**Kick-off: rockbreaker boom for fixed crusher stations**

Our customer builds jaw-crusher stations for quarries. When a slab bridges the crusher's mouth, the line stops and somebody climbs in with a bar. They want a pedestal-mounted boom with a hydraulic hammer that breaks or rakes the rock while the operator stands well away. We plan 30 a year. The selling price aim is 80,000 euros, without power pack and concrete.

**What it must do**
- Put the tool's point 7.2 m from the slew axis, and hold the tool upright out to 5.4 m.
- Reach 4.0 m below the pedestal's top at 4.5 m radius, tool upright.
- Carry 600 kg at the tool's point, besides the hammer, and press the tool on the rock with 15 kN.
- Slew at 9°/s, any number of turns the same way.
- Stay where it is when a stop button is pressed or the radio link is lost.

**What it meets on site**
- Pedestal: 24 M30 anchors on a 1,100 mm circle.
- Power pack: 100 l/min at 250 bar, relief 300 bar, with 24 V. Its lines end in ISO 8434-1 fittings: pressure 20S, return 28L, drain and load sense 12S.
- Quarry stores hold 75 mm moil points, 900 mm long. A fitter must change one without dismantling the hammer.
- The station's crane lifts 5 t, and the machine goes up complete.
- Parked, it must stay within 6.5 m of length and 3.7 m above the pedestal, under a walkway.
- It stands outdoors in rain and stone dust, and is greased by hand.

**Who makes it**
A plate fabrication shop with a gantry mill. Its cutting and folding beds take 3 m of plate, and this volume pays for no casting patterns or dies. Quarries are remote, so wearing parts should come from the trade.

# The design

**Weight at the end of a long arm**

The brief asks for 7.2 m of reach with 600 kg at the point. I start with three links: a boom of 4,360 mm between pins, a dipper of 1,800 mm, and a hammer whose tip lies 2,199 mm from the wrist. The elbow opens to 155°, which puts the wrist 6,039 mm from the foot pin. The hammer in line adds 2,199 mm. The foot pin sits 40 mm behind the slew axis, so the reach is 8.2 m.

For the moment I estimate 655 kg for hammer and bracket, 350 for the dipper, 825 for the boom, and some 285 for dipper cylinder, tilt cylinder and linkage. At full reach the payload gives 600 × 9.81 × 8.24 = 48.5 kN m about the foot pin, the hammer 45, and everything together about 143 kN m. That is the main load case.

A straight boom is the cheapest to weld, so I try it first. With the lift cylinder's pin 150 mm under its axis, the deep target (4 m down at 4.5 m radius) brings the chord to 19° below level and the lever down to about 375 mm. A 120 mm bore at 250 bar pushes 283 kN, so it gives 106 kN m against about 100 needed. That leaves little for friction. Bending the boom by about 70° lifts the pin 1,065 mm over the chord. The lever is then about 730 mm in that pose, 770 mm at full reach (217 kN m against 143), and 515 mm at its worst, with the boom right up, where the load is about a third smaller. The bend also leaves room to fold dipper and hammer underneath for parking.

With that geometry one lift cylinder is enough. Two would share the load, but add a cylinder, two pins and hoses, and the price aim rules that out. Its 85 mm rod, taken as a bare strut over the full 2,755 mm, buckles at π²EI/L² = 700 kN, 2.5 times the thrust. The real barrel is stiffer.

**Elbow and hammer tilt**

The dipper cylinder, 135/80 mm, lies on the boom's back and works on a tail of 493 mm. Holding the arm out, it pulls: 232 kN × 0.217 m = 50 kN m at its shortest lever, against about 45 with dipper and hammer held out level. Pushing, it has the full bore, so I limit that side to 180 bar.

The hammer should stand upright near and far, and also rake, so I want 150° of tilt. A cylinder straight onto the bracket's 358 mm arm would be left with about 358 × cos 75° = 93 mm at the ends. With 159 kN from a 90 mm bore, that is 15 kN m. Payload and hammer need 12.9 + 6.1 = 19. A four-bar of two rockers (463 mm) and an H-shaped link (388 mm) keeps about 127 mm, or 20 kN m. It costs extra pins, and I accept them.

**Turning without end**

Slew cylinders or a rack would run out of travel, so it has to be a ring. I buy a four-point ball ring, 1,100 mm across, with its teeth inside, where stones cannot reach them. The drive is a 25:1 planetary reducer with an 80 cc motor. With 98 teeth on 14 the whole ratio is 175. At 140 bar the motor gives about 150 N m, and 150 × 175 × 0.8 = 21 kN m at the ring. The loaded arm has an inertia near 94,000 kg m², so it reaches 9°/s (0.157 rad/s) in about 0.7 s. That speed takes 262 rpm, or 21 l/min. The spring-applied brake holds 190 N m × 175 = 33 kN m.

The overturning moment pulls the worst of the 36 M20 ring bolts with 4 × 143/(36 × 0.88) = 18 kN, and the worst anchor with 22 kN. Lifting a jammed slab at relief, the lift cylinder can make that moment 339 × 0.77 = 261 kN m: 33 kN a bolt, against a proof load of 203 kN in class 10.9, and 40 kN an anchor. Whether the concrete holds that must be asked of the customer.

Oil and current must pass the turning joint too. A four-passage rotary union stands on the slew axis with a slip ring on top. The hammer's return gets its own DN25 line past the valve bank: 90 l/min runs at 3 to 4 m/s there, against 7.5 m/s in DN16.

**A boom from flat plate**

Cast knees and forks would look tidy, but 30 a year pays for no patterns. The structure is therefore mostly S355 plate, cut, folded or rolled, and welded. The boom is a box with 9.5 mm sides and 12.7 mm flanges, 300 mm wide. At the knee, 460 mm deep between the plates' corner points, the section modulus is about 2.4 × 10⁶ mm³. The 92 kN m there gives 38 MPa. Fatigue from hammering isn't shown: its stress range has to be worked out at the ends of the lugs' welds, here and on the dipper. The 3 m beds force splices, so I stagger them away from the knee and weld each through onto a backing bar.

Where loads enter, the box needs help. Doublers lie inside the walls at foot, fork, dipper tail and nose. At the elbow the side plates step outward by 32 mm, so that 25 mm doublers fit beside the dipper.

The eleven pins come in two diameters, 63 and 50 mm, in 42CrMo4. They sit in collars turned from cold-drawn tube, welded into the plates and line-bored afterwards, because welding pulls any earlier bore out of line. The knee pin at relief pressure takes 339 kN in double shear: 339,000/(2 × 3,097) = 55 MPa. Bending governs, and is still to be worked out for the catalogue's pins. On its 66 mm bush the pressure is 339,000/(63 × 66) = 82 MPa. That suits hardened bushes in 16MnCr5, well greased and behind dust seals. Bronze shims take the side rub.

**The hammer and its tool**

I buy the power cell for a 75 mm tool and build only the welded case, with rubber above the cell and polyurethane below. Designing our own percussion unit would swallow the budget. Windows in the case expose the two retainers and their stop pin, so the fitter drives those out and pulls the tool with the cell in place.

**Control and stopping**

A sealed box on the turret's cheek holds the radio receiver, safety relay and valve driver board. Either stop button, or a lost link, drops the relay: the spools centre, the slew brake sets, and counterbalance valves on the cylinders hold the arm. There are no encoders, and the operator steers by eye.

**Putting it together and keeping it running**

The boom is welded on its back, so the inner baffles go onto the top plate before the bottom closes the box. The ring is hung under the deck, the drive's backlash set with a feeler while the mesh is still open, and the ring dowelled. Then the base is bolted on, and union and valves follow. Boom, dipper and hammer are pinned on in turn. For service the union's four screws come out from above and it lifts 275 mm on its hose loops. That brings the hose nuts 22 to 44 mm above the deck, and a spanner has to reach down to them through the cheeks' windows, whose sills lie at 50 mm. Hand holes in the base drum reach the lower hose ends.

**Check against the brief**

- Reach 7.2 m: met, 8.2 m.
- Tool upright at 5.4 m: met, 6,039 − 40 + 190 = 6.19 m with the wrist at foot-pin height.
- 4.0 m down at 4.5 m: met, with the chord at about −19° (limit −30°), the elbow at 117° and the hammer curled 8°.
- 600 kg at the point: met at the boom, 217 against 143 kN m; not shown at the dipper, 50 against 45, or the tilt, 20 against 19. Tilt is the thin one: fully curled, it has only about 5 % left for friction. Pin and seal friction must be calculated for both; if it takes more than the margin, the cylinder needs a larger bore. A full load there is to be tested as well.
- 15 kN on the rock: met. At the elbow it needs at most 15 × 2.0 = 30 kN m, and the limited push gives 56. At the boom it needs 15 × 6.23 = 93 kN m, and the lift cylinder's pull gives 141 × 0.77 = 108, besides the arm's weight.
- 9°/s and endless slewing: met by calculation; stopping distance to be tested.
- Holding on stop or lost link: to be tested.
- Anchors, oil fittings, 24 V and the 75 mm tool: met, with 24 holes of 33 mm on 1,100 mm, unions 20S, 28L and two 12S, 24 V coils and a 75 × 900 mm point.
- Tool change with the hammer assembled: met.
- 5 t crane: met, about 4.3 t estimated. A sling can slide on the boom's slopes, so each of the dipper cylinder's lugs has a hole for a shackle, besides the two holes in the turret. Parked, the machine has its centre of mass about 1.3 m ahead of the slew axis, between the turret's holes at 0.3 m and the boom's at 2.7 m. The boom's pair takes 4.3 × (1.3 − 0.3)/(2.7 − 0.3) = 1.8 t, little beside the 232 kN of the cylinder. Chain shorteners trim the machine level at the first lift, and a spreader keeps the chains off boom and pipes.
- Wearing parts from the trade: missed for pins, bushes and shims, which the shop makes; ring, cylinders, seals, power cell and tool are bought. Pins, bushes and shims must come from an excavator-parts catalogue; bores, pin lengths and pin stresses then have to be worked out again, and so has the way of the grease into the hubs, which now leads through the pins.
- Parked space: met, about 5.8 m long and 3.3 m high.
- Rain and dust: to be tested.
- Greasing by hand: met, with grease nipples for every pivot, the ring and the tool.
- Price: not costed; parts and hours must be priced before release. One lift cylinder, plate without castings, two pin sizes and a bought power cell serve it.

Two weak spots remain. Where the tilt cylinder's lugs run out on the dipper, an outer plate of 12.7 mm would see about 340 MPa with the cylinders stalled at relief, close to its 355 MPa yield. I want yield to be 1.5 times the stress, and 19 mm would still leave about 267 MPa. So the plate is 25.4 mm thick at the lugs. Over its last 400 mm, where the nose doublers stiffen the box, it is milled down to 12.7 mm, because the link's pin needs the room when the hammer is curled. The thick part raises the box's section modulus at the lugs from 1.48 to 2.27 × 10⁶ mm³, and the stress falls to 340 × 1.48/2.27 = 222 MPa. Plate of this thickness yields at 345 MPa, 1.55 times as much. The extra 39 kg take 0.2 kN m from the elbow's margin, and the tilt cylinder's valve block still clears the plate by 6 mm. All this rests on an estimate, so the first unit gets strain gauges there. And from the parked pose the arm must be unfolded before boom or tilt run their full travel, or the tool meets the stool or the lift cylinder. Without encoders only the operator prevents that. Position switches on boom, elbow and wrist must make the driver board stop the arm before it hits; their switching points have to be worked out, and they cost cable along the arm.

The model below has neither the catalogue's pins, bushes and shims nor the position switches yet, and it isn't released until both changes are drawn in and the open sums are done.

design.py (build123d, millimetres) builds the pieces and their assembly, and ends with product, the parts list, where each made piece names the folder of its shop programs. Its other words: bodies: what moves as one, the first standing still; joins: how the copies of a body hold; joints: a tree, each at 0 in the pose drawn; stops: copies that meet at the end of a range; loops: pins that close a linkage; couples: gears, screws, belts and cables; cables: drawn only; order: each copy with the way it comes from, and how far; show: about six seconds of the product at work; stands: false if it is held, hung or bolted down; mounted: what a wall, door or bench holds; edge: stands at a table's edge; yearly: how many are made in a year; spec: the ratings, loads, sizes and flows of such a product; drives: what moves each axis; tools: tool points with their payload; unit: two parts of one bought reducer or screw. Part 1 of 5:

FILE: design.py
"""Pedestal rockbreaker boom: slewing turret, bent box boom, dipper, four-bar tilt and a boxed hydraulic hammer."""
import math
from collections import namedtuple

from build123d import *


# ---------------------------------------------------------------- stock
T1, T5, T6, T8, T10, T13, T16, T19, T25, T32, T38 = 1.52, 4.76, 6.35, 7.94, 9.53, 12.7, 15.88, 19.05, 25.4, 31.75, 38.1
FIT_UP = 0.15  # root gap of a welded fit
BOSS_GAP = 0.2  # play a side of a boss, which is cold-drawn tube, in its bored hole
SKIM = 3  # taken off a seat after welding and stress relief
ROOT_GAP, WELD_LAND = 6, 1  # a butt weld on a backing bar: one edge is bevelled at 45 degrees down to the land, and the weld that fills the groove is ground flush
TOE = 15  # blunt end of a lug or gusset
SNIPE = 15  # corner cut that clears a weld and vents a closed box
CLEAR = {3: 3.4, 4: 4.5, 8: 9, 10: 11, 12: 13.5, 16: 17.5, 20: 22}  # ISO 273 clearance holes

# ---------------------------------------------------------------- pivots
Pivot = namedtuple("Pivot", "pin bush hub hub_bore collar bolt bolt_length bolt_back eye")
LARGE = Pivot(63, 78, 107.95, 69.85, 95.25, 12, 120, 18, 58)
SMALL = Pivot(50, 62, 88.9, 53.975, 76.2, 10, 90, 15, 48)
PIN_PLAY, BUSH_PRESS, LEAD_IN, PIN_LEAD = 0.2, 0.09, 1, 3
EYE_WIDTH, SHIM_GAP, BUSH_LENGTH, SEAL_ROOM, SEAL_WIDTH = 80, 2, 66, 7, 6
INNER_GROOVE_R, OUTER_GROOVE_R, GROOVE_DEPTH, GREASE_HOLE = 8, 3, 1, 5
NIPPLE_THREAD, NIPPLE_PITCH, NIPPLE_DEPTH = 16, 1.5, 12  # DIN 3404 button-head nipple
GREASE_BORE, GREASE_DEPTH, GREASE_EXIT, CHANNEL_D, CHANNEL_DEPTH = 14.5, 113, 108, 6.35, 1.5
CENTRE_DEPTH = 6  # centre in a pin's keeper end
FOOT_HUB, ELBOW_HUB, NOSE_HUB = 300, 250, 244
COLLAR, KNEE_COLLAR, LINK_COLLAR, TILT_COLLAR, KNUCKLE_COLLAR = 88, 118, 56, 83, 62
PINS = {f"{name} pin": (size, width + 2 * (SHIM_GAP + collar), greased and collar + SHIM_GAP + SEAL_ROOM + BUSH_LENGTH / 2)  # size, length, and how far in it greases a bush
        for name, size, width, collar, greased in (
            ("Foot", LARGE, FOOT_HUB, COLLAR, True), ("Elbow", LARGE, ELBOW_HUB, COLLAR, True), ("Knee", LARGE, EYE_WIDTH, KNEE_COLLAR, False), ("Cylinder", LARGE, EYE_WIDTH, COLLAR, False),
            ("Tilt", SMALL, EYE_WIDTH, TILT_COLLAR, False), ("Linkage", SMALL, NOSE_HUB, LINK_COLLAR, True), ("Knuckle", LARGE, NOSE_HUB, KNUCKLE_COLLAR, False))}

# ---------------------------------------------------------------- oil lines
Coupling = namedtuple("Coupling", "series body length thread pitch bore flats hose dn")  # an ISO 8434-1 weld-in bulkhead union with 24 degree cones, and the nut and hose that go on it
PRESSURE = Coupling("20S", 38, 92, 30, 2, 16, 36, 25, 16)
RETURN = Coupling("28L", 40, 88, 36, 2, 24, 41, 33, 25)
SIGNAL = Coupling("12S", 28, 74, 20, 1.5, 8, 24, 15, 8)  # drain and load sense
COUPLINGS, OIL_LINES = {"Pressure": PRESSURE, "Return": RETURN, "Signal": SIGNAL}, (PRESSURE, SIGNAL, RETURN, SIGNAL)  # pressure, drain, return, load sense
BULKHEAD_THREAD, BULKHEAD_IN, BULKHEAD_PLAY, HOSE_NUT, FERRULE = 16, 12, 0.3, 22, 40

# ---------------------------------------------------------------- stool and base
SOLE_D, SOLE_BORE, ANCHORS, ANCHOR_PCD, ANCHOR_HOLE = 1200, 500, 24, 1100, 33  # M30 anchors
DRUM_D, DRUM_T, DRUM_H = 770, T19, 240
STOOL_H, STOOL_RIBS = 232, 12
DRAINS, DRAIN_D, DRAIN_H = (-75, 105), 20, 24
FLANGE_D, TOP_FLANGE_D, FLANGE_BORE, BOLT_PCD, RING_BOLTS = 980, 940, 690, 880, 36
GUARD_BORE = 260  # the ring flange shuts the gear off from the hand hole
WINDOWS, WINDOW_ARC, WINDOW_LOW, WINDOW_H = (-77, 103), 22, 95, 105  # a hand hole beside each pair of unions
PORT_H, OIL_PORTS, SOCKET_AT, SOCKET_THREAD = 135, (-100, -111, 80, 62), 140, 20
TORQUE_LUG, TORQUE_LUG_R, TORQUE_LUG_AT, LUG_PLAY = (145, 30), 56, 35, 3  # two lugs keep the rotary union's stem from turning
DRUM_FLANGE_T, RING_FLANGE_T, DECK_T = T32 - SKIM, T38 - SKIM, T38 - SKIM
STOOL_TOP = T25 + STOOL_H + DRUM_FLANGE_T
DRUM_Z = STOOL_TOP + DRUM_FLANGE_T
RING_Z = DRUM_Z + DRUM_H + RING_FLANGE_T

# ---------------------------------------------------------------- slewing ring and drive
RING_D, RING_H, RING_STEP, RACE_D, RACE_GAP, OUTER_PCD, BALL_D, BALLS = 1100, 96, 10, 948, 2, 1036, 32, 72
RING_NIPPLES, RING_LINE = (-140, -80, 40, 100), -20  # each grease port lies midway between two bolts
RING_WAY = 6  # from each grease port into the raceway
RING_RELIEF, RING_BOLT = 65, 130  # the inner ring's threads begin so deep that its bolts stretch over five diameters
DOWEL, DOWEL_DEPTH, DOWELS = (16, 60), 30, ((0, -OUTER_PCD / 2), (0, OUTER_PCD / 2))
GEAR_HOLE_AT, GEAR_HOLE, GEAR_COVER, GEAR_COVER_SCREWS = (0, 385), 90, 140, 116  # for a look at the ring's teeth
GEAR_NIPPLE, GREASE_BLOCK, GREASE_BLOCK_H, GREASE_OFF = (-115, 375), (63.5, 25.4, 40), 215, 45
MODULE, RING_TEETH, PINION_TEETH, SHIFT, BACKLASH = 8, 98, 14, 0.5, 0.6
SPIGOT_PLAY, PINION_BEARING, PINION_BEARINGS, PINION_SEAL = 0.2, (125, 70, 41), (-28, 47), 85  # taper roller bearings 33214
DRIVE_X = MODULE * (RING_TEETH - PINION_TEETH) / 2
DRIVE_SPIGOT, DRIVE_FLANGE, DRIVE_FLANGE_T, DRIVE_PCD, DRIVE_BOLTS = 190, 304, 22, 274, 8
SPOT_FACE, SPOT_DEPTH, REDUCER_D, PINION_NUT, SPLINE_D = 308, 1.5, 244, (85, 65, 12), 60
STAGE_MODULE, SUN_TEETH, PLANET_TEETH, PLANETS = 2.75, 18, 27, 3  # both stages
SUN_D, PLANET_D = STAGE_MODULE * SUN_TEETH, STAGE_MODULE * PLANET_TEETH
ANNULUS_D, ORBIT = SUN_D + 2 * PLANET_D, (SUN_D + PLANET_D) / 2
STAGE_RATIO = 1 + ANNULUS_D / SUN_D
Stage = namedtuple("Stage", "level width under over pin")  # where its planets stand, their width, the carrier's two cheeks, and the pins
OUTPUT_STAGE, INPUT_STAGE = Stage(132, 60, 20, 14, 40), Stage(224, 24, 14, 10, 30)
REDUCER_TOP, BRAKE_H, MOTOR_H, MOTOR_HEAD, MOTOR_TOP = 262, 272, 346, 436, 466
BRAKE_DISCS, DISC_PITCH, BRAKE_TORQUE, MOTOR_SHAFT, MOTOR_PORTS = 6, 6, 190, 25, 64  # the brake slips at the torque at which the motor's reliefs open
DRIVE_JOINTS = ((REDUCER_TOP, 222, 8), (MOTOR_H, 140, 4), (MOTOR_HEAD, 90, 4))  # height, circle and number of the M10 screws between its cases
UNION_HOLE, UNION_PILOT, UNION_FLANGE, UNION_SCREWS, UNION_BODY, UNION_TOP = 160, 158, 220, (60, 184), 150, 215
STEM_D, STEM_FOOT, STEM_BORE, STEM_WAY_R, STEM_PORT_R, STEM_NUT = 100, 140, 16, 29, 45, (112, 90, 12)
STEM_PORTS, STEM_NECK, STEM_TAIL = (-10, 170, -100, 80), 30, 90  # each line's port under the stem's foot; the return's lies farthest from its union in the drum
ELBOW_SWIVELS, LOOP_LEAD, LOOP_Z = (0, 0, -45, 0), 100, 215  # the return's elbow in the drum is turned aside, so that the stiff hose hangs in a wider loop
GALLERIES, UNION_SEALS, UNION_SEAL, SLIP_RING_PCD = (110, 148, 60, 182), (24, 84, 128, 162, 196), (110, 6), 138
SLEEVE_PORTS = {"pressure": (0, -45), "drain": (1, -22), "return": (2, 45), "hammer return": (2, 0), "sense": (3, 22)}  # its line, and its angle on the sleeve
DECK_Z = RING_Z + RING_STEP + RING_H + DECK_T
STEM_Z = RING_Z - RING_FLANGE_T - T19 - 6

# ---------------------------------------------------------------- turret: x from the slew axis, height over the deck
FOOT, LIFT_PIN = (40, 685), (-540, 170)
CHEEK_IN, CHEEK_FRONT, CHEEK_REAR, CHEEK_H = 170, -420, 440, 895
CHEEK_OUT = CHEEK_IN + T32
CHEEK_WINDOW, CHEEK_WINDOW_AT, LIFTING_HOLE, LIFTING_HOLE_AT, CHEEK_BOSS = (320, 180), (10, 140), 48, (-315, 470), (212, 852)
FRONT_X, FRONT_H, HOSE_ARCH = -400, 345, (110, 75)
TIE_ARCH = (120, 35)  # the arch lets the slew motor's ports out to the rear
TIE_X, TIE_LOW, SHELF_H, SHELF_END, SHELF_ARM_Y = 428, 600, 755, 840, 148
GUSSET_X, GUSSET_FOOT, GUSSET_H = (-240, 190), 170, 660
LUG_Y, LIFT_LUG_R = 74, 92
VALVE_X, VALVE_SIZE, VALVE_BOLTS = 650, (190, 310, 100), (140, 220)
VALVE_PITCH, VALVE_PORTS, VALVE_NIPPLE, SMALL_TAIL = 50, 70, 75, 25
SPLITTER, SPLITTER_X, SPLITTER_PITCH, SPLITTER_HOLES, SPLITTER_PLUG = (28, 220, 22), 176, 36, 234, (28, 38)
CLIPS, CLIP_BORE, CLIP_REACH = ((290, 330), (400, 420)), 20, 22
PILOT_SIZE, PILOT_H, PILOT_BOLTS, PILOT_BOLT_H = (190, 190, 210), 585, 120, 660

# ---------------------------------------------------------------- control box: origin in the middle of its back
BOX_AT, BOX_W, BOX_H, BOX_DEEP, DOOR_DEEP, BOX_BEND, DOOR_GAP = (-18, 473), 364, 490, 127, 20, 1.6, 3
GASKET_FREE, GASKET_FITTED, SEAM_GAP, WASHER_T = 5, 3.6, 0.1, 1
NECK_SIZE, NECK_R = (340, 466), 16  # the neck round the opening leaves a gutter behind the door's skirt
NECK_H = DOOR_GAP + DOOR_DEEP - T1 - GASKET_FITTED
GLAND_PLATE, GLAND_PLATE_AT, GLAND_OPENING, GLAND_SCREWS, BOX_DRAIN = (176, 70), (-6, 48), (136, 40), (158, 52), -45
BOX_POST_D, BOX_POST, BOX_SCREWS, POST_THREAD = 25.4, 87, (300, 400), 24
GLANDS, GLAND_DEPTH, AERIAL_X, LOCK_AT, HINGE_PITCH = (10, 45), 65, 135, (115, 10), 300
SIDE_GLAND_H, ELBOW_GLAND = 105, (52, 32)
GLAND_TAPS = [(x - GLAND_PLATE_AT[0], 0) for x in (*GLANDS, BOX_DRAIN)]
GLAND_HOLE, LOCK_HOLE, KEEPER = 16.5, 22.5, (14, 40, T5)
PANEL, PANEL_T, PANEL_SPACER = (330, 440), T5, 10
BOARD, BOARD_AT, BOARD_HOLES, BOARD_T, STANDOFF = (170, 110), (0, -10), (160, 100), 1.6, 12
BOARD_SOCKETS = {"supply": (-77, -10), "receiver": (40, 46), "valves": ((-38, -46), (38, -46))}
RECEIVER, RECEIVER_AT, RECEIVER_HOLES = (150, 100, 55), (0, 135), 170
RAIL_AT, RAIL_LENGTH, RAIL_HOLES = (0, -140), 250, 230  # EN 60715 TH 35 rail

# ---------------------------------------------------------------- boom: along the chord from the foot pin, and over it
BOOM_CHORD, BOOM_RISE = 4360, 2
BOOM_END_R, BOOM_HALF, BOOM_FLANGE = 74, 140, 300
CROWN_IN, CROWN_OUT, CROWN_R, THROAT, THROAT_R = (1670, 1685), (2205, 1665), 160, (1985, 1215), 250
KNEE_PIN, CROWD_PIN, LAMP_BOSS = (1965, 1065), (2870, 1335), (2260, 1440)
KNEE_LUG_Y, CROWD_LUG_Y, LUG_R, CROWD_LUG = 105, 62, 68, (72, 370)
SHACKLE_HOLE, SHACKLE_HOLE_AT = 22, (-125, 80)  # the boom's lifting points, high enough for a shackle to clear the pipes
KNEE_WEB_Y, KNEE_WEB = 46, 170
FLANGE_START, BOTTOM_SPLICE = 110, 1740
SIDE_SPLICE, TOP_SPLICE, OUTER_SPLICE = 1500, 1850, 1000  # staggered and away from the knee, the splices keep each plate within 3 m
FORK_ROOT, FORK_JOG, FORK_JOG_LENGTH, FORK_STEP, FORK_BEND, FORK_MOUTH = 700, 450, 130, 32, 48, 330
FORK_IN, COVER_ROOT = BOOM_HALF + FORK_STEP - T16, OUTER_SPLICE - ROOT_GAP
FORK_DOUBLER, FOOT_DOUBLER = 430, (260, 380, 30)  # inside the side walls, they carry the twist of the box into the pins
INNER_BAFFLES, OUTER_BAFFLES, FORK_BAFFLE = (140, 1000, 2050), (1250, 1915, 2325), 350  # two stand under the ends of the cylinder's lugs
VENT_D = 12
BACKING_W, FLANGE_BACKING = 50.8, math.floor(2 * (BOOM_HALF - T10))
LAMP_BOSS_D, LAMP_BOSS_H, LAMP_THREAD = 44.45, 35, 20
PIPE_D, PIPE_BEND, PIPE_PITCH, CLAMP_Y, PIPE_START, FITTING_LENGTH = 25.4, 80, 36, 116, 1050, 70
PIPE_WALL, RETURN_WALL, RETURN_PIPE = 4, 2, "Far hammer pipe"  # 1 in hydraulic tube; the pressure lines burst at over four times the relief pressure, bends included
STAGGER = 90  # neighbouring unions stand apart for the spanner
PAD, CLAMP_HALF, CLAMP_GAP, CLAMP_COVER = (38.1, 67, 15.875), 18, 0.5, 3  # DIN 3015-3 twin clamps, group 3D
PIPE_HEIGHT = PAD[2] + CLAMP_HALF + CLAMP_GAP
INNER_CLAMPS, CROWN_CLAMP, OUTER_CLAMPS, POST_AT, POST = (1130, 2060), 150, (1500, 690), 130, (19.05, 38.1, 95)

# ---------------------------------------------------------------- dipper: along it from the elbow pin, and toward its inner face
DIPPER_LENGTH, DIPPER_ANGLE = 1800, -37
DIPPER_HALF, DIPPER_FLANGE, ELBOW_R, NOSE_R = 110, 236, 70, 56
DIPPER_OUTER_T = T25  # the outer plate carries the tilt cylinder's lugs, so it is thicker than the other walls
OUTER_THIN, OUTER_SLOPE = 400, 50  # toward the wrist it is milled down, which leaves room for the link's pin
NOSE_DOUBLER, NOSE_CAP_LEG = (1430, 1280, 25), 5  # both flanges run on to the wrist pin, where a cap joins them; a doubler lies inside each wall
BACK_CORNER, BACK_R, HEEL, HEEL_LIP = (-265, -168), 30, (-240, -375), 125
TAIL_PIN, TILT_PIN, ROCKER_PIN, STOP_VALVE = (-395, -295), (60, -450), (1530, -20), (740, -105)
RETURN_STOP_VALVE = (1000, -80)  # the far valve stands further from the elbow, which gives the stiffer return hose room to bend
DIPPER_BAFFLES, TILT_LUG_Y, SMALL_LUG_R = (220, 900, 1660), 66, 58  # baffles
TILT_LUG_FRONT, TILT_LUG_TOE, TILT_TOE_R = 95, 160, 60  # ahead of the pin; the front edge runs out in a low toe
EAR_Y, DOUBLER_Y, DOUBLER = 70, DIPPER_HALF - T10 - T25, 260  # each ear stands on a doubler inside the box and on a lug of the tilt cylinder
STOP_PAD, STOP_BOLTS, STOP_BLOCK, STOP_HEIGHT = (63.5, 80, 15.875), 56, (70, 76), {PRESSURE: 45, RETURN: 55}  # the far valve, in the return

# ---------------------------------------------------------------- linkage and hammer
ROCKER_LENGTH, LINK_LENGTH, LINK_PIN, WAIST = 463, 388, (45, -355), 42
ROCKER_Y, LINK_Y, ROCKER_ENDS, LINK_ENDS = 128, 48, (56, 66), (70, 61)
ROCKER_TIE_D, ROCKER_TIE_AT = 38.1, 260
BRACKET_X, HAMMER_AXIS, MOUNT_OFFSET, MOUNT, MOUNT_BOLTS = 240, -190, 18, (500, 410), (440, 360)
CASE_LENGTH, CASE_HALF, CASE_BACK, CASE_FRONT, CASE_LIP = 1345, 113, 130, 180, 10
CASE_IN = CASE_HALF - T13
HOSE_GAP, CASE_STEP, CASE_RIB, CASE_RIBS = (360, 510), (805, 925), (235, 80), (165, 8, -150)
COVER, COVER_AT, PLUG_D, PLUG_AT = (170, 64), (450, 134), 44, (205, 112)
RETAINER_WINDOW, SERVICE_WINDOW, SERVICE_WINDOW_AT, CASE_WINDOW_R = (70, 130), (180, 130), 1100, 15  # the second is for drift and grease gun
NOSE_PLATE, NOSE_OFFSET, NOSE_HOLE = (360, 252), 12, 130
CELL, BACK_HEAD, CELL_CYLINDER, FRONT_HEAD, CELL_END = (200, 170), 75, 345, 865, 1315  # power cell
TIE_BOLTS, TIE_D, THRUST_BUSH, FRONT_BUSH = (144, 116), 24, 100, 106  # both bushes go in from the tool's end
BUFFER_PRELOAD = 5  # by which the bracket squeezes the buffers
TOOL_D, TOOL_TOP, TOOL_TIP, TOOL_DROP, PISTON_STROKE = 75, 1000, 1900, 40, 100
RETAINER_AT, RETAINER, RETAINER_Y, HAMMER_PORT = 1150, (40, 20), 36, (440, 32)
RETAINER_LENGTH, RETAINER_FLOOR, DRIFT_D, STOP_PIN, STOP_PIN_X, DUST_PLUG = 150, 80, 14, (16, 160), -78.5, 12
TOOL_GREASE = (1065, 1255)  # the grooves of the tool's two bushes

# ---------------------------------------------------------------- hydraulics
WORK_BAR, RELIEF_BAR, SQUEEZE = 250, 300, 0.13
CROWD_PUSH_BAR, SLEW_BAR, SLEW_RELIEF_BAR, HAMMER_BAR, GAS_BAR, HAMMER_FLOW, SLEW_CC = 180, 140, 175, 150, 16, 90, 80  # limits set in the valve sections, l/min and cc a turn
# Each bore holds weight and payload at its shortest lever; right out, each cylinder buckles at over 3.5 times its working thrust
Ram = namedtuple("Ram", "bore rod tube length size head block_at side sideways line")
LIFT_RAM = Ram(120, 85, 140, 1420, LARGE, LARGE, 830, 1, False, -55)
CROWD_RAM = Ram(135, 80, 155, 1330, LARGE, LARGE, 165, -1, False, 0)
TILT_RAM = Ram(90, 60, 108, 1025, SMALL, LARGE, 330, 1, True, -55)
RAM_FLOOR, PISTON_LENGTH, GLAND_FLANGE, END_MARGIN, NECK = 105, 70, 30, 2, 22
RAM_BLOCK, SIDE_BLOCK, PORT_OFF, PORT_PITCH, STAND_PIPE = (56, 98, 90), (44, 76, 90), 38, 64, 50  # hose nuts stand clear of the barrel and of each other, and one further out, for the spanner
BOOM_RANGE, DIPPER_RANGE, TILT_RANGE = (-32, 53), (-5, 120), (-65, 85)


# ================================================================ plane geometry
Around = namedtuple("Around", "x y r")  # an outline passes anticlockwise round this circle
Leg = namedtuple("Leg", "start end way radius turn")  # a straight, and the arc that follows it


def step(p, length, way, left=0):
    c, s = math.cos(math.radians(way)), math.sin(math.radians(way))
    return (p[0] + length * c - left * s, p[1] + length * s + left * c)


def heading(p, q):
    return math.degrees(math.atan2(q[1] - p[1], q[0] - p[0]))


def swung(p, centre, clockwise):
    return step(centre, math.dist(p, centre), heading(centre, p) - clockwise)


def crossing(p, way, q, other):
    return step(p, math.dist(p, q) * math.sin(math.radians(other - heading(p, q))) / math.sin(math.radians(other - way)), way)


def tangent(a, b):
    """The straight from corner or circle a to b: its two ends and its heading."""
    ra, rb = (n.r if isinstance(n, Around) else 0 for n in (a, b))
    way = heading(a, b) + math.degrees(math.asin((ra - rb) / math.dist(a[:2], b[:2])))
    return step(a, 0, way, -ra), step(b, 0, way, -rb), way


def legs_of(nodes, closed=False):
    """Straights and arcs through corners (x, y), rounded corners (x, y, r) and circles."""
    ends = [*nodes[1:], *nodes[:closed]]
    lines = [list(tangent(a, b)) for a, b in zip(nodes, ends)]
    bends = []
    for k, node in enumerate(ends):
        line, after = lines[k], lines[(k + 1) % len(lines)]
        radius = node[2] if len(node) > 2 else 0
        turn = (after[2] - line[2]) % 360 if isinstance(node, Around) else (after[2] - line[2] + 180) % 360 - 180
        if not isinstance(node, Around):
            back = radius * math.tan(math.radians(abs(turn) / 2))
            line[1], after[0] = step(line[1], -back, line[2]), step(after[0], back, after[2])
        bends.append((radius, turn))
    return [Leg(*line, *bend) for line, bend in zip(lines, bends)]


def edges_of(legs, right=0):
    for leg in legs:
        end = step(leg.end, 0, leg.way, -right)
        yield Edge.make_line(step(leg.start, 0, leg.way, -right), end)
        if leg.radius:
            r = math.copysign(leg.radius, leg.turn)
            centre = step(leg.end, 0, leg.way, r)
            yield Edge.make_three_point_arc(end, *(step(centre, 0, leg.way + leg.turn * f, -r - right) for f in (0.5, 1)))


def flat_face(edges):
    face = Face(Wire(edges))
    return face if face.normal_at().Z > 0 else -face


def outline(*nodes):
    return flat_face(list(edges_of(legs_of(nodes, True))))


def strip(nodes, thickness):
    """Section of a bent plate that lies to the right of the path."""
    legs = legs_of(nodes)
    caps = [Edge.make_line(p, step(p, 0, way, -thickness)) for p, way in ((legs[0].start, legs[0].way), (legs[-1].end, legs[-1].way))]
    return flat_face([*edges_of(legs), *edges_of(legs, thickness), *caps])


def profile(*points):
    """Half section (radius, z) of a round piece."""
    return Plane.XZ * outline(*points)


def gear(teeth, addendum, dedendum, thinner):
    """Involute teeth of 20 degrees, the first on +x."""
    pitch_r, pressure = MODULE * teeth / 2, math.radians(20)
    base, tip, root = pitch_r * math.cos(pressure), pitch_r + addendum * MODULE, pitch_r - dedendum * MODULE
    involute = lambda a: math.tan(a) - a
    thick = MODULE * (math.pi / 2 + 2 * SHIFT * math.tan(pressure)) - thinner
    half = lambda r: math.degrees(thick / 2 / pitch_r + involute(pressure) - involute(math.acos(min(base / r, 1))))
    edges = []
    for k in range(teeth):
        flanks = [[Vector(step((0, 0), r, 360 * k / teeth + side * half(r))) for r in (root + (tip - root) * i / 4 for i in range(5))] for side in (-1, 1)]
        edges += [Edge.make_spline(flanks[0]), Edge.make_line(flanks[0][-1], flanks[1][-1]), Edge.make_spline(flanks[1][::-1]),
                  Edge.make_line(flanks[1][0], step((0, 0), root, 360 * (k + 1) / teeth - half(root)))]
    return flat_face(edges)


# ================================================================ the pose, in the side view (x, z)
def on_turret(p):
    return (p[0], DECK_Z + p[1])


def on_boom(p):
    return step(on_turret(FOOT), p[0], 180 - BOOM_RISE, -p[1])


def on_dipper(p):
    return step(on_boom((BOOM_CHORD, 0)), p[0], DIPPER_ANGLE, p[1])


FOOT_AT, LIFT_AT, KNEE_AT, CROWD_AT = on_turret(FOOT), on_turret(LIFT_PIN), on_boom(KNEE_PIN), on_boom(CROWD_PIN)
ELBOW_AT, TAIL_AT, TILT_AT, ROCKER_AT, WRIST_AT = map(on_dipper, ((0, 0), TAIL_PIN, TILT_PIN, ROCKER_PIN, (DIPPER_LENGTH, 0)))
LINK_AT = step(WRIST_AT, LINK_PIN[0], 0, LINK_PIN[1])
CASE_AT = step(WRIST_AT, BRACKET_X + 2 * T25, 0, HAMMER_AXIS)


def knuckle(tilt):
    """The pin that rockers, link and tilt rod share."""
    pin = swung(LINK_AT, WRIST_AT, tilt)
    d = math.dist(pin, ROCKER_AT)
    return step(ROCKER_AT, ROCKER_LENGTH, heading(ROCKER_AT, pin) - math.degrees(math.acos((ROCKER_LENGTH ** 2 + d * d - LINK_LENGTH ** 2) / (2 * ROCKER_LENGTH * d))))


KNUCKLE_AT = knuckle(0)
SPAN = {LIFT_RAM: lambda a: math.dist(LIFT_AT, swung(KNEE_AT, FOOT_AT, a)),  # pin to pin, at a joint's angle
        CROWD_RAM: lambda a: math.dist(CROWD_AT, swung(TAIL_AT, ELBOW_AT, a)),
        TILT_RAM: lambda a: math.dist(TILT_AT, knuckle(a))}
SWING = {LIFT_RAM: BOOM_RANGE, CROWD_RAM: DIPPER_RANGE, TILT_RAM: TILT_RANGE}
CLOSED = {ram: math.floor(min(map(SPAN[ram], SWING[ram]))) - END_MARGIN for ram in SPAN}
STROKE = {ram: math.ceil(max(map(SPAN[ram], SWING[ram]))) + END_MARGIN - CLOSED[ram] for ram in SPAN}

# the boom's side plates: two tapers that meet at the knee
FOOT_END, TIP_END, TIP = Around(0, 0, BOOM_END_R), Around(BOOM_CHORD, 0, BOOM_END_R), (BOOM_CHORD, 0)
IN_BOTTOM, OUT_BOTTOM, OUT_TOP, IN_TOP = tangent(FOOT_END, THROAT), tangent(THROAT, TIP_END), tangent(TIP_END, CROWN_OUT), tangent(CROWN_IN, FOOT_END)
IN_WAY, IN_TAPER = (IN_TOP[2] + 180 + IN_BOTTOM[2]) / 2, (IN_TOP[2] + 180 - IN_BOTTOM[2]) / 2
OUT_WAY, OUT_TAPER = (OUT_BOTTOM[2] + 180 + OUT_TOP[2]) / 2, (OUT_BOTTOM[2] + 180 - OUT_TOP[2]) / 2
CROWN_WAY, CROWN_MID = heading(CROWN_OUT, CROWN_IN), ((CROWN_IN[0] + CROWN_OUT[0]) / 2, (CROWN_IN[1] + CROWN_OUT[1]) / 2)


def half_depth(along, taper):
    return BOOM_END_R / math.cos(math.radians(taper)) + along * math.tan(math.radians(taper))


def inner(along, top):
    """A point on the top (1) or bottom (-1) edge of the inner taper, from the foot pin."""
    return step((0, 0), along, IN_WAY, top * half_depth(along, IN_TAPER))


def outer(along, top):
    """The same on the outer taper, from the elbow pin."""
    return step(TIP, along, OUT_WAY, -top * half_depth(along, OUT_TAPER))


BOTTOM_OUTER = [inner(BOTTOM_SPLICE, -1), (*THROAT, THROAT_R), outer(OUTER_SPLICE, -1)]
TOP_OUTER = [outer(OUTER_SPLICE, 1), (*CROWN_OUT, CROWN_R), (*CROWN_IN, CROWN_R), inner(TOP_SPLICE, 1)]
FORK_PLAN = [(-BOOM_END_R - 10, BOOM_HALF + FORK_STEP), (FORK_JOG, BOOM_HALF + FORK_STEP, FORK_BEND + T16), (FORK_JOG + FORK_JOG_LENGTH, BOOM_HALF, FORK_BEND), (FORK_ROOT, BOOM_HALF)]
FORK_COVER = (COVER_ROOT - FORK_MOUTH) / math.cos(math.radians(OUT_TAPER))
SIDE_BACKING, FORK_BACKING = math.floor(2 * half_depth(SIDE_SPLICE - BACKING_W / 2, IN_TAPER)), math.floor(2 * half_depth(FORK_ROOT, OUT_TAPER))

# the dipper's side plates
ELBOW_END, NOSE_END = Around(0, 0, ELBOW_R), Around(DIPPER_LENGTH, 0, NOSE_R)
INNER_FACE, OUTER_FACE, END_WAY = tangent(NOSE_END, ELBOW_END), tangent(HEEL, NOSE_END), heading(BACK_CORNER, HEEL)
NOSE_CAP = [step(OUTER_FACE[1], -NOSE_CAP_LEG, OUTER_FACE[2]), NOSE_END, step(INNER_FACE[0], NOSE_CAP_LEG, INNER_FACE[2])]
DIPPER_WRAP = [NOSE_CAP[-1], ELBOW_END, (*BACK_CORNER, BACK_R), step(HEEL, HEEL_LIP, END_WAY)]
DIPPER_OUTER = math.dist(HEEL, NOSE_CAP[0])


def dipper_edges(along):
    """Outer and inner edge of the side plates, at a station."""
    return [crossing(face[0], face[2], (along, 0), 90)[1] for face in (OUTER_FACE, INNER_FACE)]


CASE_FRONT_PATH = [(HOSE_GAP[1], CASE_FRONT + T13), (CASE_STEP[0], CASE_FRONT + T13, 40 + T13), (CASE_STEP[1], CASE_BACK + T13, 40), (CASE_LENGTH, CASE_BACK + T13)]
MOUNT_HOLES = [(MOUNT_OFFSET + MOUNT_BOLTS[0] * (i / 3 - 0.5), MOUNT_BOLTS[1] * (j / 3 - 0.5)) for i in range(4) for j in range(4) if i in (0, 3) or j in (0, 3)]
POST_Y = BOOM_HALF + FORK_STEP + POST[1] / 2


def over_top(along, y=0, lift=T13 + PIPE_HEIGHT):
    """A point over the outer taper's top edge, from the elbow pin."""
    return (*step(OUT_TOP[0], along, OUT_TOP[2], -lift), y)


def pipe_run(y, shift, tip_y=None):
    """Corners of a steel line on the boom's back; the long ones step out round the fork."""
    lift = T13 + PIPE_HEIGHT
    lines = [(step(p, 0, way, -lift), way) for p, way in ((IN_TOP[1], IN_TOP[2]), (CROWN_MID, CROWN_WAY), (OUT_TOP[0], OUT_TOP[2]))]
    run = [step(lines[0][0], STAGGER - shift - PIPE_START, IN_TOP[2]), crossing(*lines[0], *lines[1])]
    if tip_y is None:
        return [(*p, y) for p in (*run, step(lines[1][0], shift - CROWN_CLAMP - 70 - STAGGER, CROWN_WAY))]
    return [*((*p, y) for p in (*run, crossing(*lines[1], *lines[2]))), over_top(590, y), over_top(330, tip_y), over_top(shift - 20, tip_y)]


# ================================================================ made pieces: stool and base
def boss_hole(boss):
    """Radius of the hole that a collar or hub is welded into. It is cut under size and bored; plates that share a boss are slid on it before they are welded."""
    return boss / 2 + BOSS_GAP


def flange(diameter, bore, thickness, pcd, count, hole):
    with BuildPart() as part:
        with BuildSketch():
            Circle(diameter / 2)
            Circle(bore / 2, mode=Mode.SUBTRACT)
            with PolarLocations(pcd / 2, count, 180 / count):
                Circle(hole / 2, mode=Mode.SUBTRACT)
        extrude(amount=thickness)
    return part.part


def make_sole_plate():
    return flange(SOLE_D, SOLE_BORE, T25, ANCHOR_PCD, ANCHORS, ANCHOR_HOLE)


def make_drum_flange():
    return flange(FLANGE_D, FLANGE_BORE, DRUM_FLANGE_T, BOLT_PCD, RING_BOLTS, CLEAR[20])


def make_ring_flange():
    return flange(TOP_FLANGE_D, GUARD_BORE, RING_FLANGE_T, BOLT_PCD, RING_BOLTS, CLEAR[20])


def make_stool_drum():
    with BuildPart() as part:
        with BuildSketch():
            Circle(DRUM_D / 2)
            Circle(DRUM_D / 2 - DRUM_T, mode=Mode.SUBTRACT)
        extrude(amount=STOOL_H)
        with Locations(*(Plane((*step((0, 0), DRUM_D / 2, a), DRAIN_H), z_dir=(*step((0, 0), 1, a), 0)) for a in DRAINS)):
            Hole(DRAIN_D / 2, 2 * DRUM_T)
    return part.part


def make_base_drum():
    with BuildPart() as part:
        with BuildSketch():
            Circle(DRUM_D / 2)
            Circle(DRUM_D / 2 - DRUM_T, mode=Mode.SUBTRACT)
        extrude(amount=DRUM_H)
        with BuildSketch(Plane.XY.offset(WINDOW_LOW)):
            for angle in WINDOWS:
                add(outline((0, 0), *(step((0, 0), DRUM_D, angle + side * WINDOW_ARC / 2) for side in (-1, 1))))
        extrude(amount=WINDOW_H, mode=Mode.SUBTRACT)
        for angle, d in (*((a, size.body) for a, size in zip(OIL_PORTS, OIL_LINES)), (SOCKET_AT, SOCKET_THREAD)):
            with BuildSketch(Plane((0, 0, PORT_H), z_dir=(*step((0, 0), 1, angle), 0))):
                Circle(d / 2)
            extrude(amount=DRUM_D, mode=Mode.SUBTRACT)
    return part.part


def make_stool_rib():
    with BuildPart() as part:
        with BuildSketch():
            add(outline((SNIPE, 0), ((ANCHOR_PCD - DRUM_D) / 2, 0), ((ANCHOR_PCD - DRUM_D) / 2, TOE), ((FLANGE_D - DRUM_D) / 2 - TOE, STOOL_H), (SNIPE, STOOL_H), (0, STOOL_H - SNIPE), (0, SNIPE)))
        extrude(amount=T13)
    return part.part


def make_torque_lug():
    """Welded under the ring flange. It reaches into a slot of the union's stem, which is free sideways and lifts straight off it."""
    return flat_plate(*TORQUE_LUG, T19)


# ================================================================ turret
def make_deck():
    """The slew drive's seat is spot-faced, bored and tapped in the deck itself, after welding, from the ring's bolt circle."""
    with BuildPart() as part:
        with BuildSketch():
            Circle(RING_D / 2)
            Circle(UNION_HOLE / 2, mode=Mode.SUBTRACT)
            with PolarLocations(OUTER_PCD / 2, RING_BOLTS, 180 / RING_BOLTS):
                Circle(20 / 2, mode=Mode.SUBTRACT)
            with GridLocations(*UNION_SCREWS, 2, 2):
                Circle(12 / 2, mode=Mode.SUBTRACT)
            with Locations((DRIVE_X, 0)):
                Circle((DRIVE_SPIGOT + SPIGOT_PLAY) / 2, mode=Mode.SUBTRACT)
                with PolarLocations(DRIVE_PCD / 2, DRIVE_BOLTS, 180 / DRIVE_BOLTS):
                    Circle(16 / 2, mode=Mode.SUBTRACT)
            with Locations(GEAR_NIPPLE):
                Circle(NIPPLE_THREAD / 2, mode=Mode.SUBTRACT)
            with Locations(*DOWELS):
                Circle(DOWEL[0] / 2, mode=Mode.SUBTRACT)
            with Locations(GEAR_HOLE_AT):
                Circle(GEAR_HOLE / 2, mode=Mode.SUBTRACT)
                with GridLocations(GEAR_COVER_SCREWS, 0, 2, 1):
                    Circle(8 / 2, mode=Mode.SUBTRACT)
        extrude(amount=DECK_T)
        with Locations((DRIVE_X, 0, DECK_T)):
            Hole(SPOT_FACE / 2, SPOT_DEPTH)
    return part.part


def make_gear_cover():
    """Bedded in sealant."""
    with BuildPart() as part:
        with BuildSketch():
            Circle(GEAR_COVER / 2)
            with GridLocations(GEAR_COVER_SCREWS, 0, 2, 1):
                Circle(CLEAR[8] / 2, mode=Mode.SUBTRACT)
        extrude(amount=T5)
    return part.part


def make_cheek():
    with BuildPart() as part:
        with BuildSketch():
            add(outline((CHEEK_FRONT, 0), (CHEEK_REAR, 0), (CHEEK_REAR, SHELF_H - 15, 40), (255, CHEEK_H, 50), (-160, CHEEK_H, 50), (CHEEK_FRONT, FRONT_H + 25, 100)))
            with Locations(CHEEK_WINDOW_AT):
                RectangleRounded(*CHEEK_WINDOW, 30, mode=Mode.SUBTRACT)
            with Locations(FOOT):
                Circle(boss_hole(LARGE.collar), mode=Mode.SUBTRACT)
            with Locations(LIFTING_HOLE_AT):
                Circle(LIFTING_HOLE / 2, mode=Mode.SUBTRACT)
        extrude(amount=T32)
    return part.part


def make_front_plate():
    half, (arch, rise) = CHEEK_IN, HOSE_ARCH
    with BuildPart() as part:
        with BuildSketch():
            add(outline((-half, SNIPE), (SNIPE - half, 0), (-arch / 2, 0), (-arch / 2, rise, 30), (arch / 2, rise, 30), (arch / 2, 0), (half - SNIPE, 0), (half, SNIPE), (half, FRONT_H), (-half, FRONT_H)))
        extrude(amount=T32)
    return part.part


def make_tie_plate():
    half, high, (arch, rise) = CHEEK_IN, SHELF_H - TIE_LOW, TIE_ARCH
    with BuildPart() as part:
        with BuildSketch():
            add(outline((-half, 0), (-arch / 2 - rise / 2, 0), (-arch / 2, rise, 25), (arch / 2, rise, 25), (arch / 2 + rise / 2, 0), (half, 0), (half, high), (-half, high)))
            with Locations((0, PILOT_BOLT_H - TIE_LOW)), GridLocations(PILOT_BOLTS, 0, 2, 1):
                Circle(CLEAR[12] / 2, mode=Mode.SUBTRACT)
        extrude(amount=T19)
    return part.part


def gusset(foot, height, thickness):
    with BuildPart() as part:
        with BuildSketch():
            add(outline((SNIPE, 0), (foot, 0), (foot, TOE), (TOE, height), (0, height), (0, SNIPE)))
        extrude(amount=thickness)
    return part.part


def make_cheek_gusset():
    return gusset(GUSSET_FOOT, GUSSET_H, T19)


def lug(nodes, pin, size):
    with BuildPart() as part:
        with BuildSketch():
            add(outline(*nodes))
            with Locations(pin):
                Circle(boss_hole(size.collar), mode=Mode.SUBTRACT)
        extrude(amount=T19)
    return part.part


def make_lift_lug():
    return lug([(-535, 0), (FRONT_X - SNIPE, 0), (FRONT_X, SNIPE), (FRONT_X, 245), Around(*LIFT_PIN, LIFT_LUG_R), (-535, 55, 25)], LIFT_PIN, LARGE)


def make_shelf_arm():
    reach, drop = SHELF_END - TIE_X - 10, SHELF_H - TIE_LOW
    with BuildPart() as part:
        with BuildSketch():
            add(outline((0, 0), (0, -drop), (210, 10 - drop, 100), (reach, -55, 20), (reach, 0)))
            with Locations((135, -70)):
                SlotOverall(140, 50, rotation=5, mode=Mode.SUBTRACT)
        extrude(amount=T13)
    return part.part


def make_valve_shelf():
    with BuildPart() as part:
        with BuildSketch():
            with Locations(((TIE_X - T10 + SHELF_END) / 2 - VALVE_X, 0)):
                RectangleRounded(SHELF_END - TIE_X + T10, 2 * CHEEK_IN - 4, 15)
            with GridLocations(*VALVE_BOLTS, 2, 2):
                Circle(CLEAR[12] / 2, mode=Mode.SUBTRACT)
            with GridLocations(2 * SPLITTER_X, SPLITTER_HOLES, 2, 2):
                Circle(4 / 2, mode=Mode.SUBTRACT)
        extrude(amount=T13)
    return part.part


def tapped_boss(diameter, length, thread, depth):
    with BuildPart() as part:
        Cylinder(diameter / 2, length, align=(Align.CENTER, Align.CENTER, Align.MIN))
        with Locations((0, 0, length)):
            Hole(thread / 2, depth)
    return part.part


def make_grease_block():
    """A nipple at one end, clear of the cheek for the gun's coupler, feeds the line to the ring's rear port at the other."""
    with BuildPart() as part:
        with Locations((-GREASE_OFF, 0)):
            Box(*GREASE_BLOCK, align=(Align.MIN, Align.CENTER, Align.MIN))
        Hole(GREASE_BORE / 2)
        with Locations(Plane.XY.offset(GREASE_BLOCK[2]), Plane.YX):
            Hole(NIPPLE_THREAD / 2, NIPPLE_DEPTH)
    return part.part


def make_box_post():
    return tapped_boss(BOX_POST_D, BOX_POST, 8, POST_THREAD)


# ================================================================ control box
def make_control_box():
    """Back and sides."""
    x = BOX_W / 2 - T1
    with BuildPart() as part:
        with BuildSketch(Plane.XZ):
            add(strip([(-x, BOX_DEEP), (-x, T1, BOX_BEND), (x, T1, BOX_BEND), (x, BOX_DEEP)], T1))
        extrude(amount=BOX_H / 2, both=True)
        with GridLocations(*BOX_SCREWS, 2, 2):
            Hole(CLEAR[8] / 2)
        with BuildSketch(Plane.YZ), Locations((SIDE_GLAND_H, GLAND_DEPTH)):
            Circle(GLAND_HOLE / 2)
        extrude(amount=-BOX_W, mode=Mode.SUBTRACT)
    return part.part


def make_box_front():
    """Roof, front frame and floor; it stands between the sides, and is welded tight all round."""
    y, z = BOX_H / 2 - T1, BOX_DEEP - T1
    with BuildPart() as part:
        with BuildSketch(Plane.YZ):
            add(strip([(y, T1), (y, z, BOX_BEND), (-y, z, BOX_BEND), (-y, T1)], T1))
        extrude(amount=BOX_W / 2 - T1 - SEAM_GAP, both=True)
        fillet(part.edges().filter_by(Axis.Y).group_by(Axis.Z)[0], BOX_BEND)
        with BuildSketch():
            RectangleRounded(*(side - 2 * T1 for side in NECK_SIZE), NECK_R)
        extrude(amount=BOX_DEEP, mode=Mode.SUBTRACT)
        with BuildSketch(Plane.XZ):
            with Locations((AERIAL_X, GLAND_DEPTH)):
                Circle(GLAND_HOLE / 2)
            with Locations(GLAND_PLATE_AT):
                RectangleRounded(*GLAND_OPENING, 6)
                with GridLocations(*GLAND_SCREWS, 2, 2):
                    Circle(CLEAR[4] / 2)
        extrude(amount=BOX_H, mode=Mode.SUBTRACT)
    return part.part


def neck_band(outside, inside, low, high):
    """A band along the neck, from so far outside its outer face to so far inside it."""
    with BuildPart() as part:
        with BuildSketch(Plane.XY.offset(low)):
            for grow, mode in ((outside, Mode.ADD), (-inside, Mode.SUBTRACT)):
                RectangleRounded(*(side + 2 * grow for side in NECK_SIZE), NECK_R + T1 + grow, mode=mode)
        extrude(amount=high - low)
    return part.part


def make_box_neck():
    """Welded on the front frame. Rain that gets behind the door runs round it and out at the bottom."""
    return neck_band(0, T1, 0, NECK_H)


def make_gland_plate():
    """Bedded in sealant under the floor; it carries the glands and, at the box's lowest point, the drain."""
    with BuildPart() as part:
        with BuildSketch():
            RectangleRounded(*GLAND_PLATE, 6)
            with GridLocations(*GLAND_SCREWS, 2, 2):
                Circle(4 / 2, mode=Mode.SUBTRACT)
            with Locations(*GLAND_TAPS):
                Circle(16 / 2, mode=Mode.SUBTRACT)
        extrude(amount=T5)
    return part.part


def make_box_door():
    """Its skirt overlaps neck and seal; its open corners lie outside the seal, over the gutter."""
    edge = BOX_BEND + T1
    with BuildPart() as part:
        for plane, across, along in ((Plane.XZ, BOX_W, BOX_H), (Plane.YZ, BOX_H, BOX_W)):
            with BuildSketch(plane):
                x = across / 2 - T1
                add(strip([(-x, DOOR_DEEP), (-x, T1, BOX_BEND), (x, T1, BOX_BEND), (x, DOOR_DEEP)], T1))
            extrude(amount=along / 2 - edge, both=True)
            with BuildSketch(plane), Locations((0, (edge + DOOR_DEEP) / 2)), GridLocations(across - T1, 0, 2, 1):
                Rectangle(T1, DOOR_DEEP - edge)
            extrude(amount=along / 2 - T1 - SEAM_GAP, both=True)
        with Locations((-LOCK_AT[0], LOCK_AT[1])):
            Hole(LOCK_HOLE / 2)
    return part.part


def make_lock_keeper():
    """Welded inside the box's wall; the cam turns in behind it."""
    with BuildPart() as part:
        Box(*KEEPER, align=(Align.MAX, Align.CENTER, Align.MIN))
    return part.part


PANEL_TAPS = [(at[0] + side * pitch / 2, at[1]) for at, pitch in ((RECEIVER_AT, RECEIVER_HOLES), (RAIL_AT, RAIL_HOLES)) for side in (-1, 1)]


def make_mounting_panel():
    with BuildPart() as part:
        with BuildSketch():
            RectangleRounded(*PANEL, 6)
            with GridLocations(*BOX_SCREWS, 2, 2):
                Circle(CLEAR[8] / 2, mode=Mode.SUBTRACT)
            with Locations(*PANEL_TAPS):
                Circle(4 / 2, mode=Mode.SUBTRACT)
            with Locations(BOARD_AT), GridLocations(BOARD_HOLES[0] / 2, BOARD_HOLES[1], 3, 2):
                Circle(4.2 / 2, mode=Mode.SUBTRACT)
        extrude(amount=PANEL_T)
    return part.part


def make_driver_board():
    with BuildPart() as part:
        with BuildSketch():
            Rectangle(*BOARD)
            with GridLocations(BOARD_HOLES[0] / 2, BOARD_HOLES[1], 3, 2):
                Circle(3.2 / 2, mode=Mode.SUBTRACT)
        extrude(amount=BOARD_T)
    return part.part


# ================================================================ boom
def end_edge(part, end):
    """The upper edge across the first (0) or last (-1) end of a plate."""
    return part.edges().group_by(Axis.X)[end].sort_by(Axis.Z)[-1]


def tapered_end(length, taper):
    """A side wall from its pin, along the axis of its taper."""
    return outline((length, -half_depth(length, taper)), (length, half_depth(length, taper)), FOOT_END)

def make_boom_inner_side():
    with BuildPart() as part:
        with BuildSketch():
            add(tapered_end(SIDE_SPLICE - ROOT_GAP, IN_TAPER))
            Circle(boss_hole(LARGE.hub), mode=Mode.SUBTRACT)
        extrude(amount=T10)
        chamfer(end_edge(part, -1), T10 - WELD_LAND)
    return part.part


def make_foot_doubler():
    """It runs out in a tongue, so that the wall's stiffness has no step."""
    full, tip, radius = FOOT_DOUBLER
    half = half_depth(full, IN_TAPER)
    with BuildPart() as part:
        with BuildSketch():
            add(outline((full, -half), Around(tip, 0, radius), (full, half), FOOT_END))
            Circle(boss_hole(LARGE.hub), mode=Mode.SUBTRACT)
        extrude(amount=T19)
    return part.part


def make_boom_outer_side():
    with BuildPart() as part:
        with BuildSketch():
            add(outline(inner(SIDE_SPLICE, -1), (*THROAT, THROAT_R), outer(FORK_ROOT + ROOT_GAP, -1), outer(FORK_ROOT + ROOT_GAP, 1), (*CROWN_OUT, CROWN_R), (*CROWN_IN, CROWN_R), inner(SIDE_SPLICE, 1)))
        extrude(amount=T10)
    return part.part


def bent_plate(path, thickness, width):
    with BuildPart() as part:
        with BuildSketch():
            add(strip(path, thickness))
        extrude(amount=width / 2, both=True)
    return part.part


def flat_plate(length, width, thickness):
    with BuildPart() as part:
        Box(length, width, thickness, align=(Align.MIN, Align.CENTER, Align.MIN))
    return part.part


def inner_flange(splice):
    with BuildPart() as part:
        add(flat_plate(math.dist(inner(FLANGE_START, 1), inner(splice, 1)) - ROOT_GAP, BOOM_FLANGE, T13))
        chamfer(end_edge(part, -1), T13 - WELD_LAND)
    return part.part


def make_boom_inner_bottom():
    return inner_flange(BOTTOM_SPLICE)


def make_boom_outer_bottom():
    return bent_plate(BOTTOM_OUTER, T13, BOOM_FLANGE)


def make_boom_inner_top():
    return inner_flange(TOP_SPLICE)


def make_boom_outer_top():
    return bent_plate(TOP_OUTER, T13, BOOM_FLANGE)


def baffle(height, width, end=False, vent=False):
    """An end baffle shuts the box against rain, so it has no snipes; the lower one has the box's vent."""
    with BuildPart() as part:
        with BuildSketch() as sketch:
            Rectangle(round(height - FIT_UP, 1), width)
            if not end:
                chamfer(sketch.vertices(), SNIPE)
            if vent:
                Circle(VENT_D / 2, mode=Mode.SUBTRACT)
        extrude(amount=T8)
    return part.part


def make_boom_baffle(along, taper):
    end = along == INNER_BAFFLES[0]
    return baffle(2 * half_depth(along, taper), 2 * (BOOM_HALF - T10 - T19 * end), end, end)


def make_fork_baffle():
    return baffle(2 * half_depth(FORK_BAFFLE, OUT_TAPER), 2 * (FORK_IN - T25), end=True)


def make_flange_backing():
    return flat_plate(FLANGE_BACKING, BACKING_W, T6)


def make_side_backing():
    return flat_plate(SIDE_BACKING, BACKING_W, T6)


def make_fork_backing():
    return flat_plate(FORK_BACKING, BACKING_W, T6)


def make_fork_plate():
    """Its root is bevelled as deep as the side plate is thick; the backing bar butts against the rest."""
    with BuildPart() as part:
        with BuildSketch():
            add(tapered_end(FORK_ROOT, OUT_TAPER))
            Circle(boss_hole(LARGE.collar), mode=Mode.SUBTRACT)
        extrude(amount=BOOM_FLANGE)
        with BuildSketch(Plane.XZ):
            add(strip(FORK_PLAN, T16))
        extrude(amount=BOOM_FLANGE, both=True, mode=Mode.INTERSECT)
        chamfer(end_edge(part, -1), T10 - WELD_LAND)
    return part.part


def make_fork_doubler():
    with BuildPart() as part:
        with BuildSketch():
            add(tapered_end(FORK_DOUBLER, OUT_TAPER))
            Circle(boss_hole(LARGE.collar), mode=Mode.SUBTRACT)
        extrude(amount=T25)
    return part.part


def make_fork_cover():
    narrow, wide, flare = BOOM_FLANGE / 2, BOOM_FLANGE / 2 + FORK_STEP, COVER_ROOT - FORK_JOG
    half = [(0, narrow), (flare - FORK_JOG_LENGTH, narrow, 100), (flare, wide, 100), (FORK_COVER, wide, 15)]
    with BuildPart() as part:
        with BuildSketch():
            add(outline(*((x, -y, *r) for x, y, *r in half), *half[::-1]))
        extrude(amount=T13)
        chamfer(end_edge(part, 0), T13 - WELD_LAND)
    return part.part


def throat_lug(back, ahead, *belly):
    """A lug in the boom's throat, so far along each of its two faces."""
    faces = [(step(THROAT, 0, way, -T13), way) for way in (IN_BOTTOM[2], OUT_BOTTOM[2])]
    apex = crossing(*faces[0], *faces[1])
    heel, toe = step(apex, -back, IN_BOTTOM[2]), step(apex, ahead, OUT_BOTTOM[2])
    return lug([step(heel, 0, IN_BOTTOM[2], -TOE), *belly, step(toe, 0, OUT_BOTTOM[2], -TOE), toe, (*apex, THROAT_R - T13), heel], KNEE_PIN, LARGE)


def make_knee_lug():
    return throat_lug(400, 540, (1815, 1010, 150), (KNEE_PIN[0], 960, 150), (2130, 985, 300), (2290, 975, 400))


def make_knee_web():
    """Carries the inner end of a long collar, close to the rod's eye."""
    return throat_lug(KNEE_WEB, KNEE_WEB, Around(*KNEE_PIN, LUG_R))


def foot_lug(height, ahead, behind, radius, size):
    """A lug that stands on a flat face; the pin lies over its origin."""
    return lug([(-behind, 0), (ahead, 0), (ahead, TOE), Around(0, height, radius), (-behind, TOE)], (0, height), size)


def seat_of(pin, face, thickness):
    """Where a pin's lug stands on the plate over an edge, and how high the pin lies."""
    foot = crossing(step(face[0], 0, face[2], -thickness), face[2], pin, face[2] + 90)
    return foot, math.dist(foot, pin)


def make_crowd_lug():
    """Behind the pin it has a hole for a shackle, by which the boom is lifted."""
    with BuildPart() as part:
        add(foot_lug(seat_of(CROWD_PIN, OUT_TOP, T13)[1], *CROWD_LUG, LUG_R, LARGE))
        with Locations(SHACKLE_HOLE_AT):
            Hole(SHACKLE_HOLE / 2)
    return part.part


def make_lamp_boss():
    return tapped_boss(LAMP_BOSS_D, LAMP_BOSS_H, 12, LAMP_THREAD)


def tapped_block(size, pitch, count):
    with BuildPart() as part:
        Box(*size, align=(Align.CENTER, Align.CENTER, Align.MIN))
        with Locations((0, 0, size[2])), GridLocations(0, pitch, 1, count):
            Hole(8 / 2, min(size[2], POST_THREAD))
    return part.part


def make_clamp_pad():
    return tapped_block(PAD, 0, 1)


def make_clamp_post():
    return tapped_block(POST, 0, 1)


def make_stop_valve_pad():
    return tapped_block(STOP_PAD, STOP_BOLTS, 2)


def pipe_wall(name):
    return RETURN_WALL if name == RETURN_PIPE else PIPE_WALL


def line_pipe(corners, wall):
    with BuildPart() as part:
        with BuildLine() as path:
            FilletPolyline(*corners, radius=PIPE_BEND)
        with BuildSketch(Plane(corners[0], z_dir=Vector(corners[1]) - Vector(corners[0]))):
            Circle(PIPE_D / 2)
            Circle(PIPE_D / 2 - wall, mode=Mode.SUBTRACT)
        sweep(path=path.line)
    return part.part
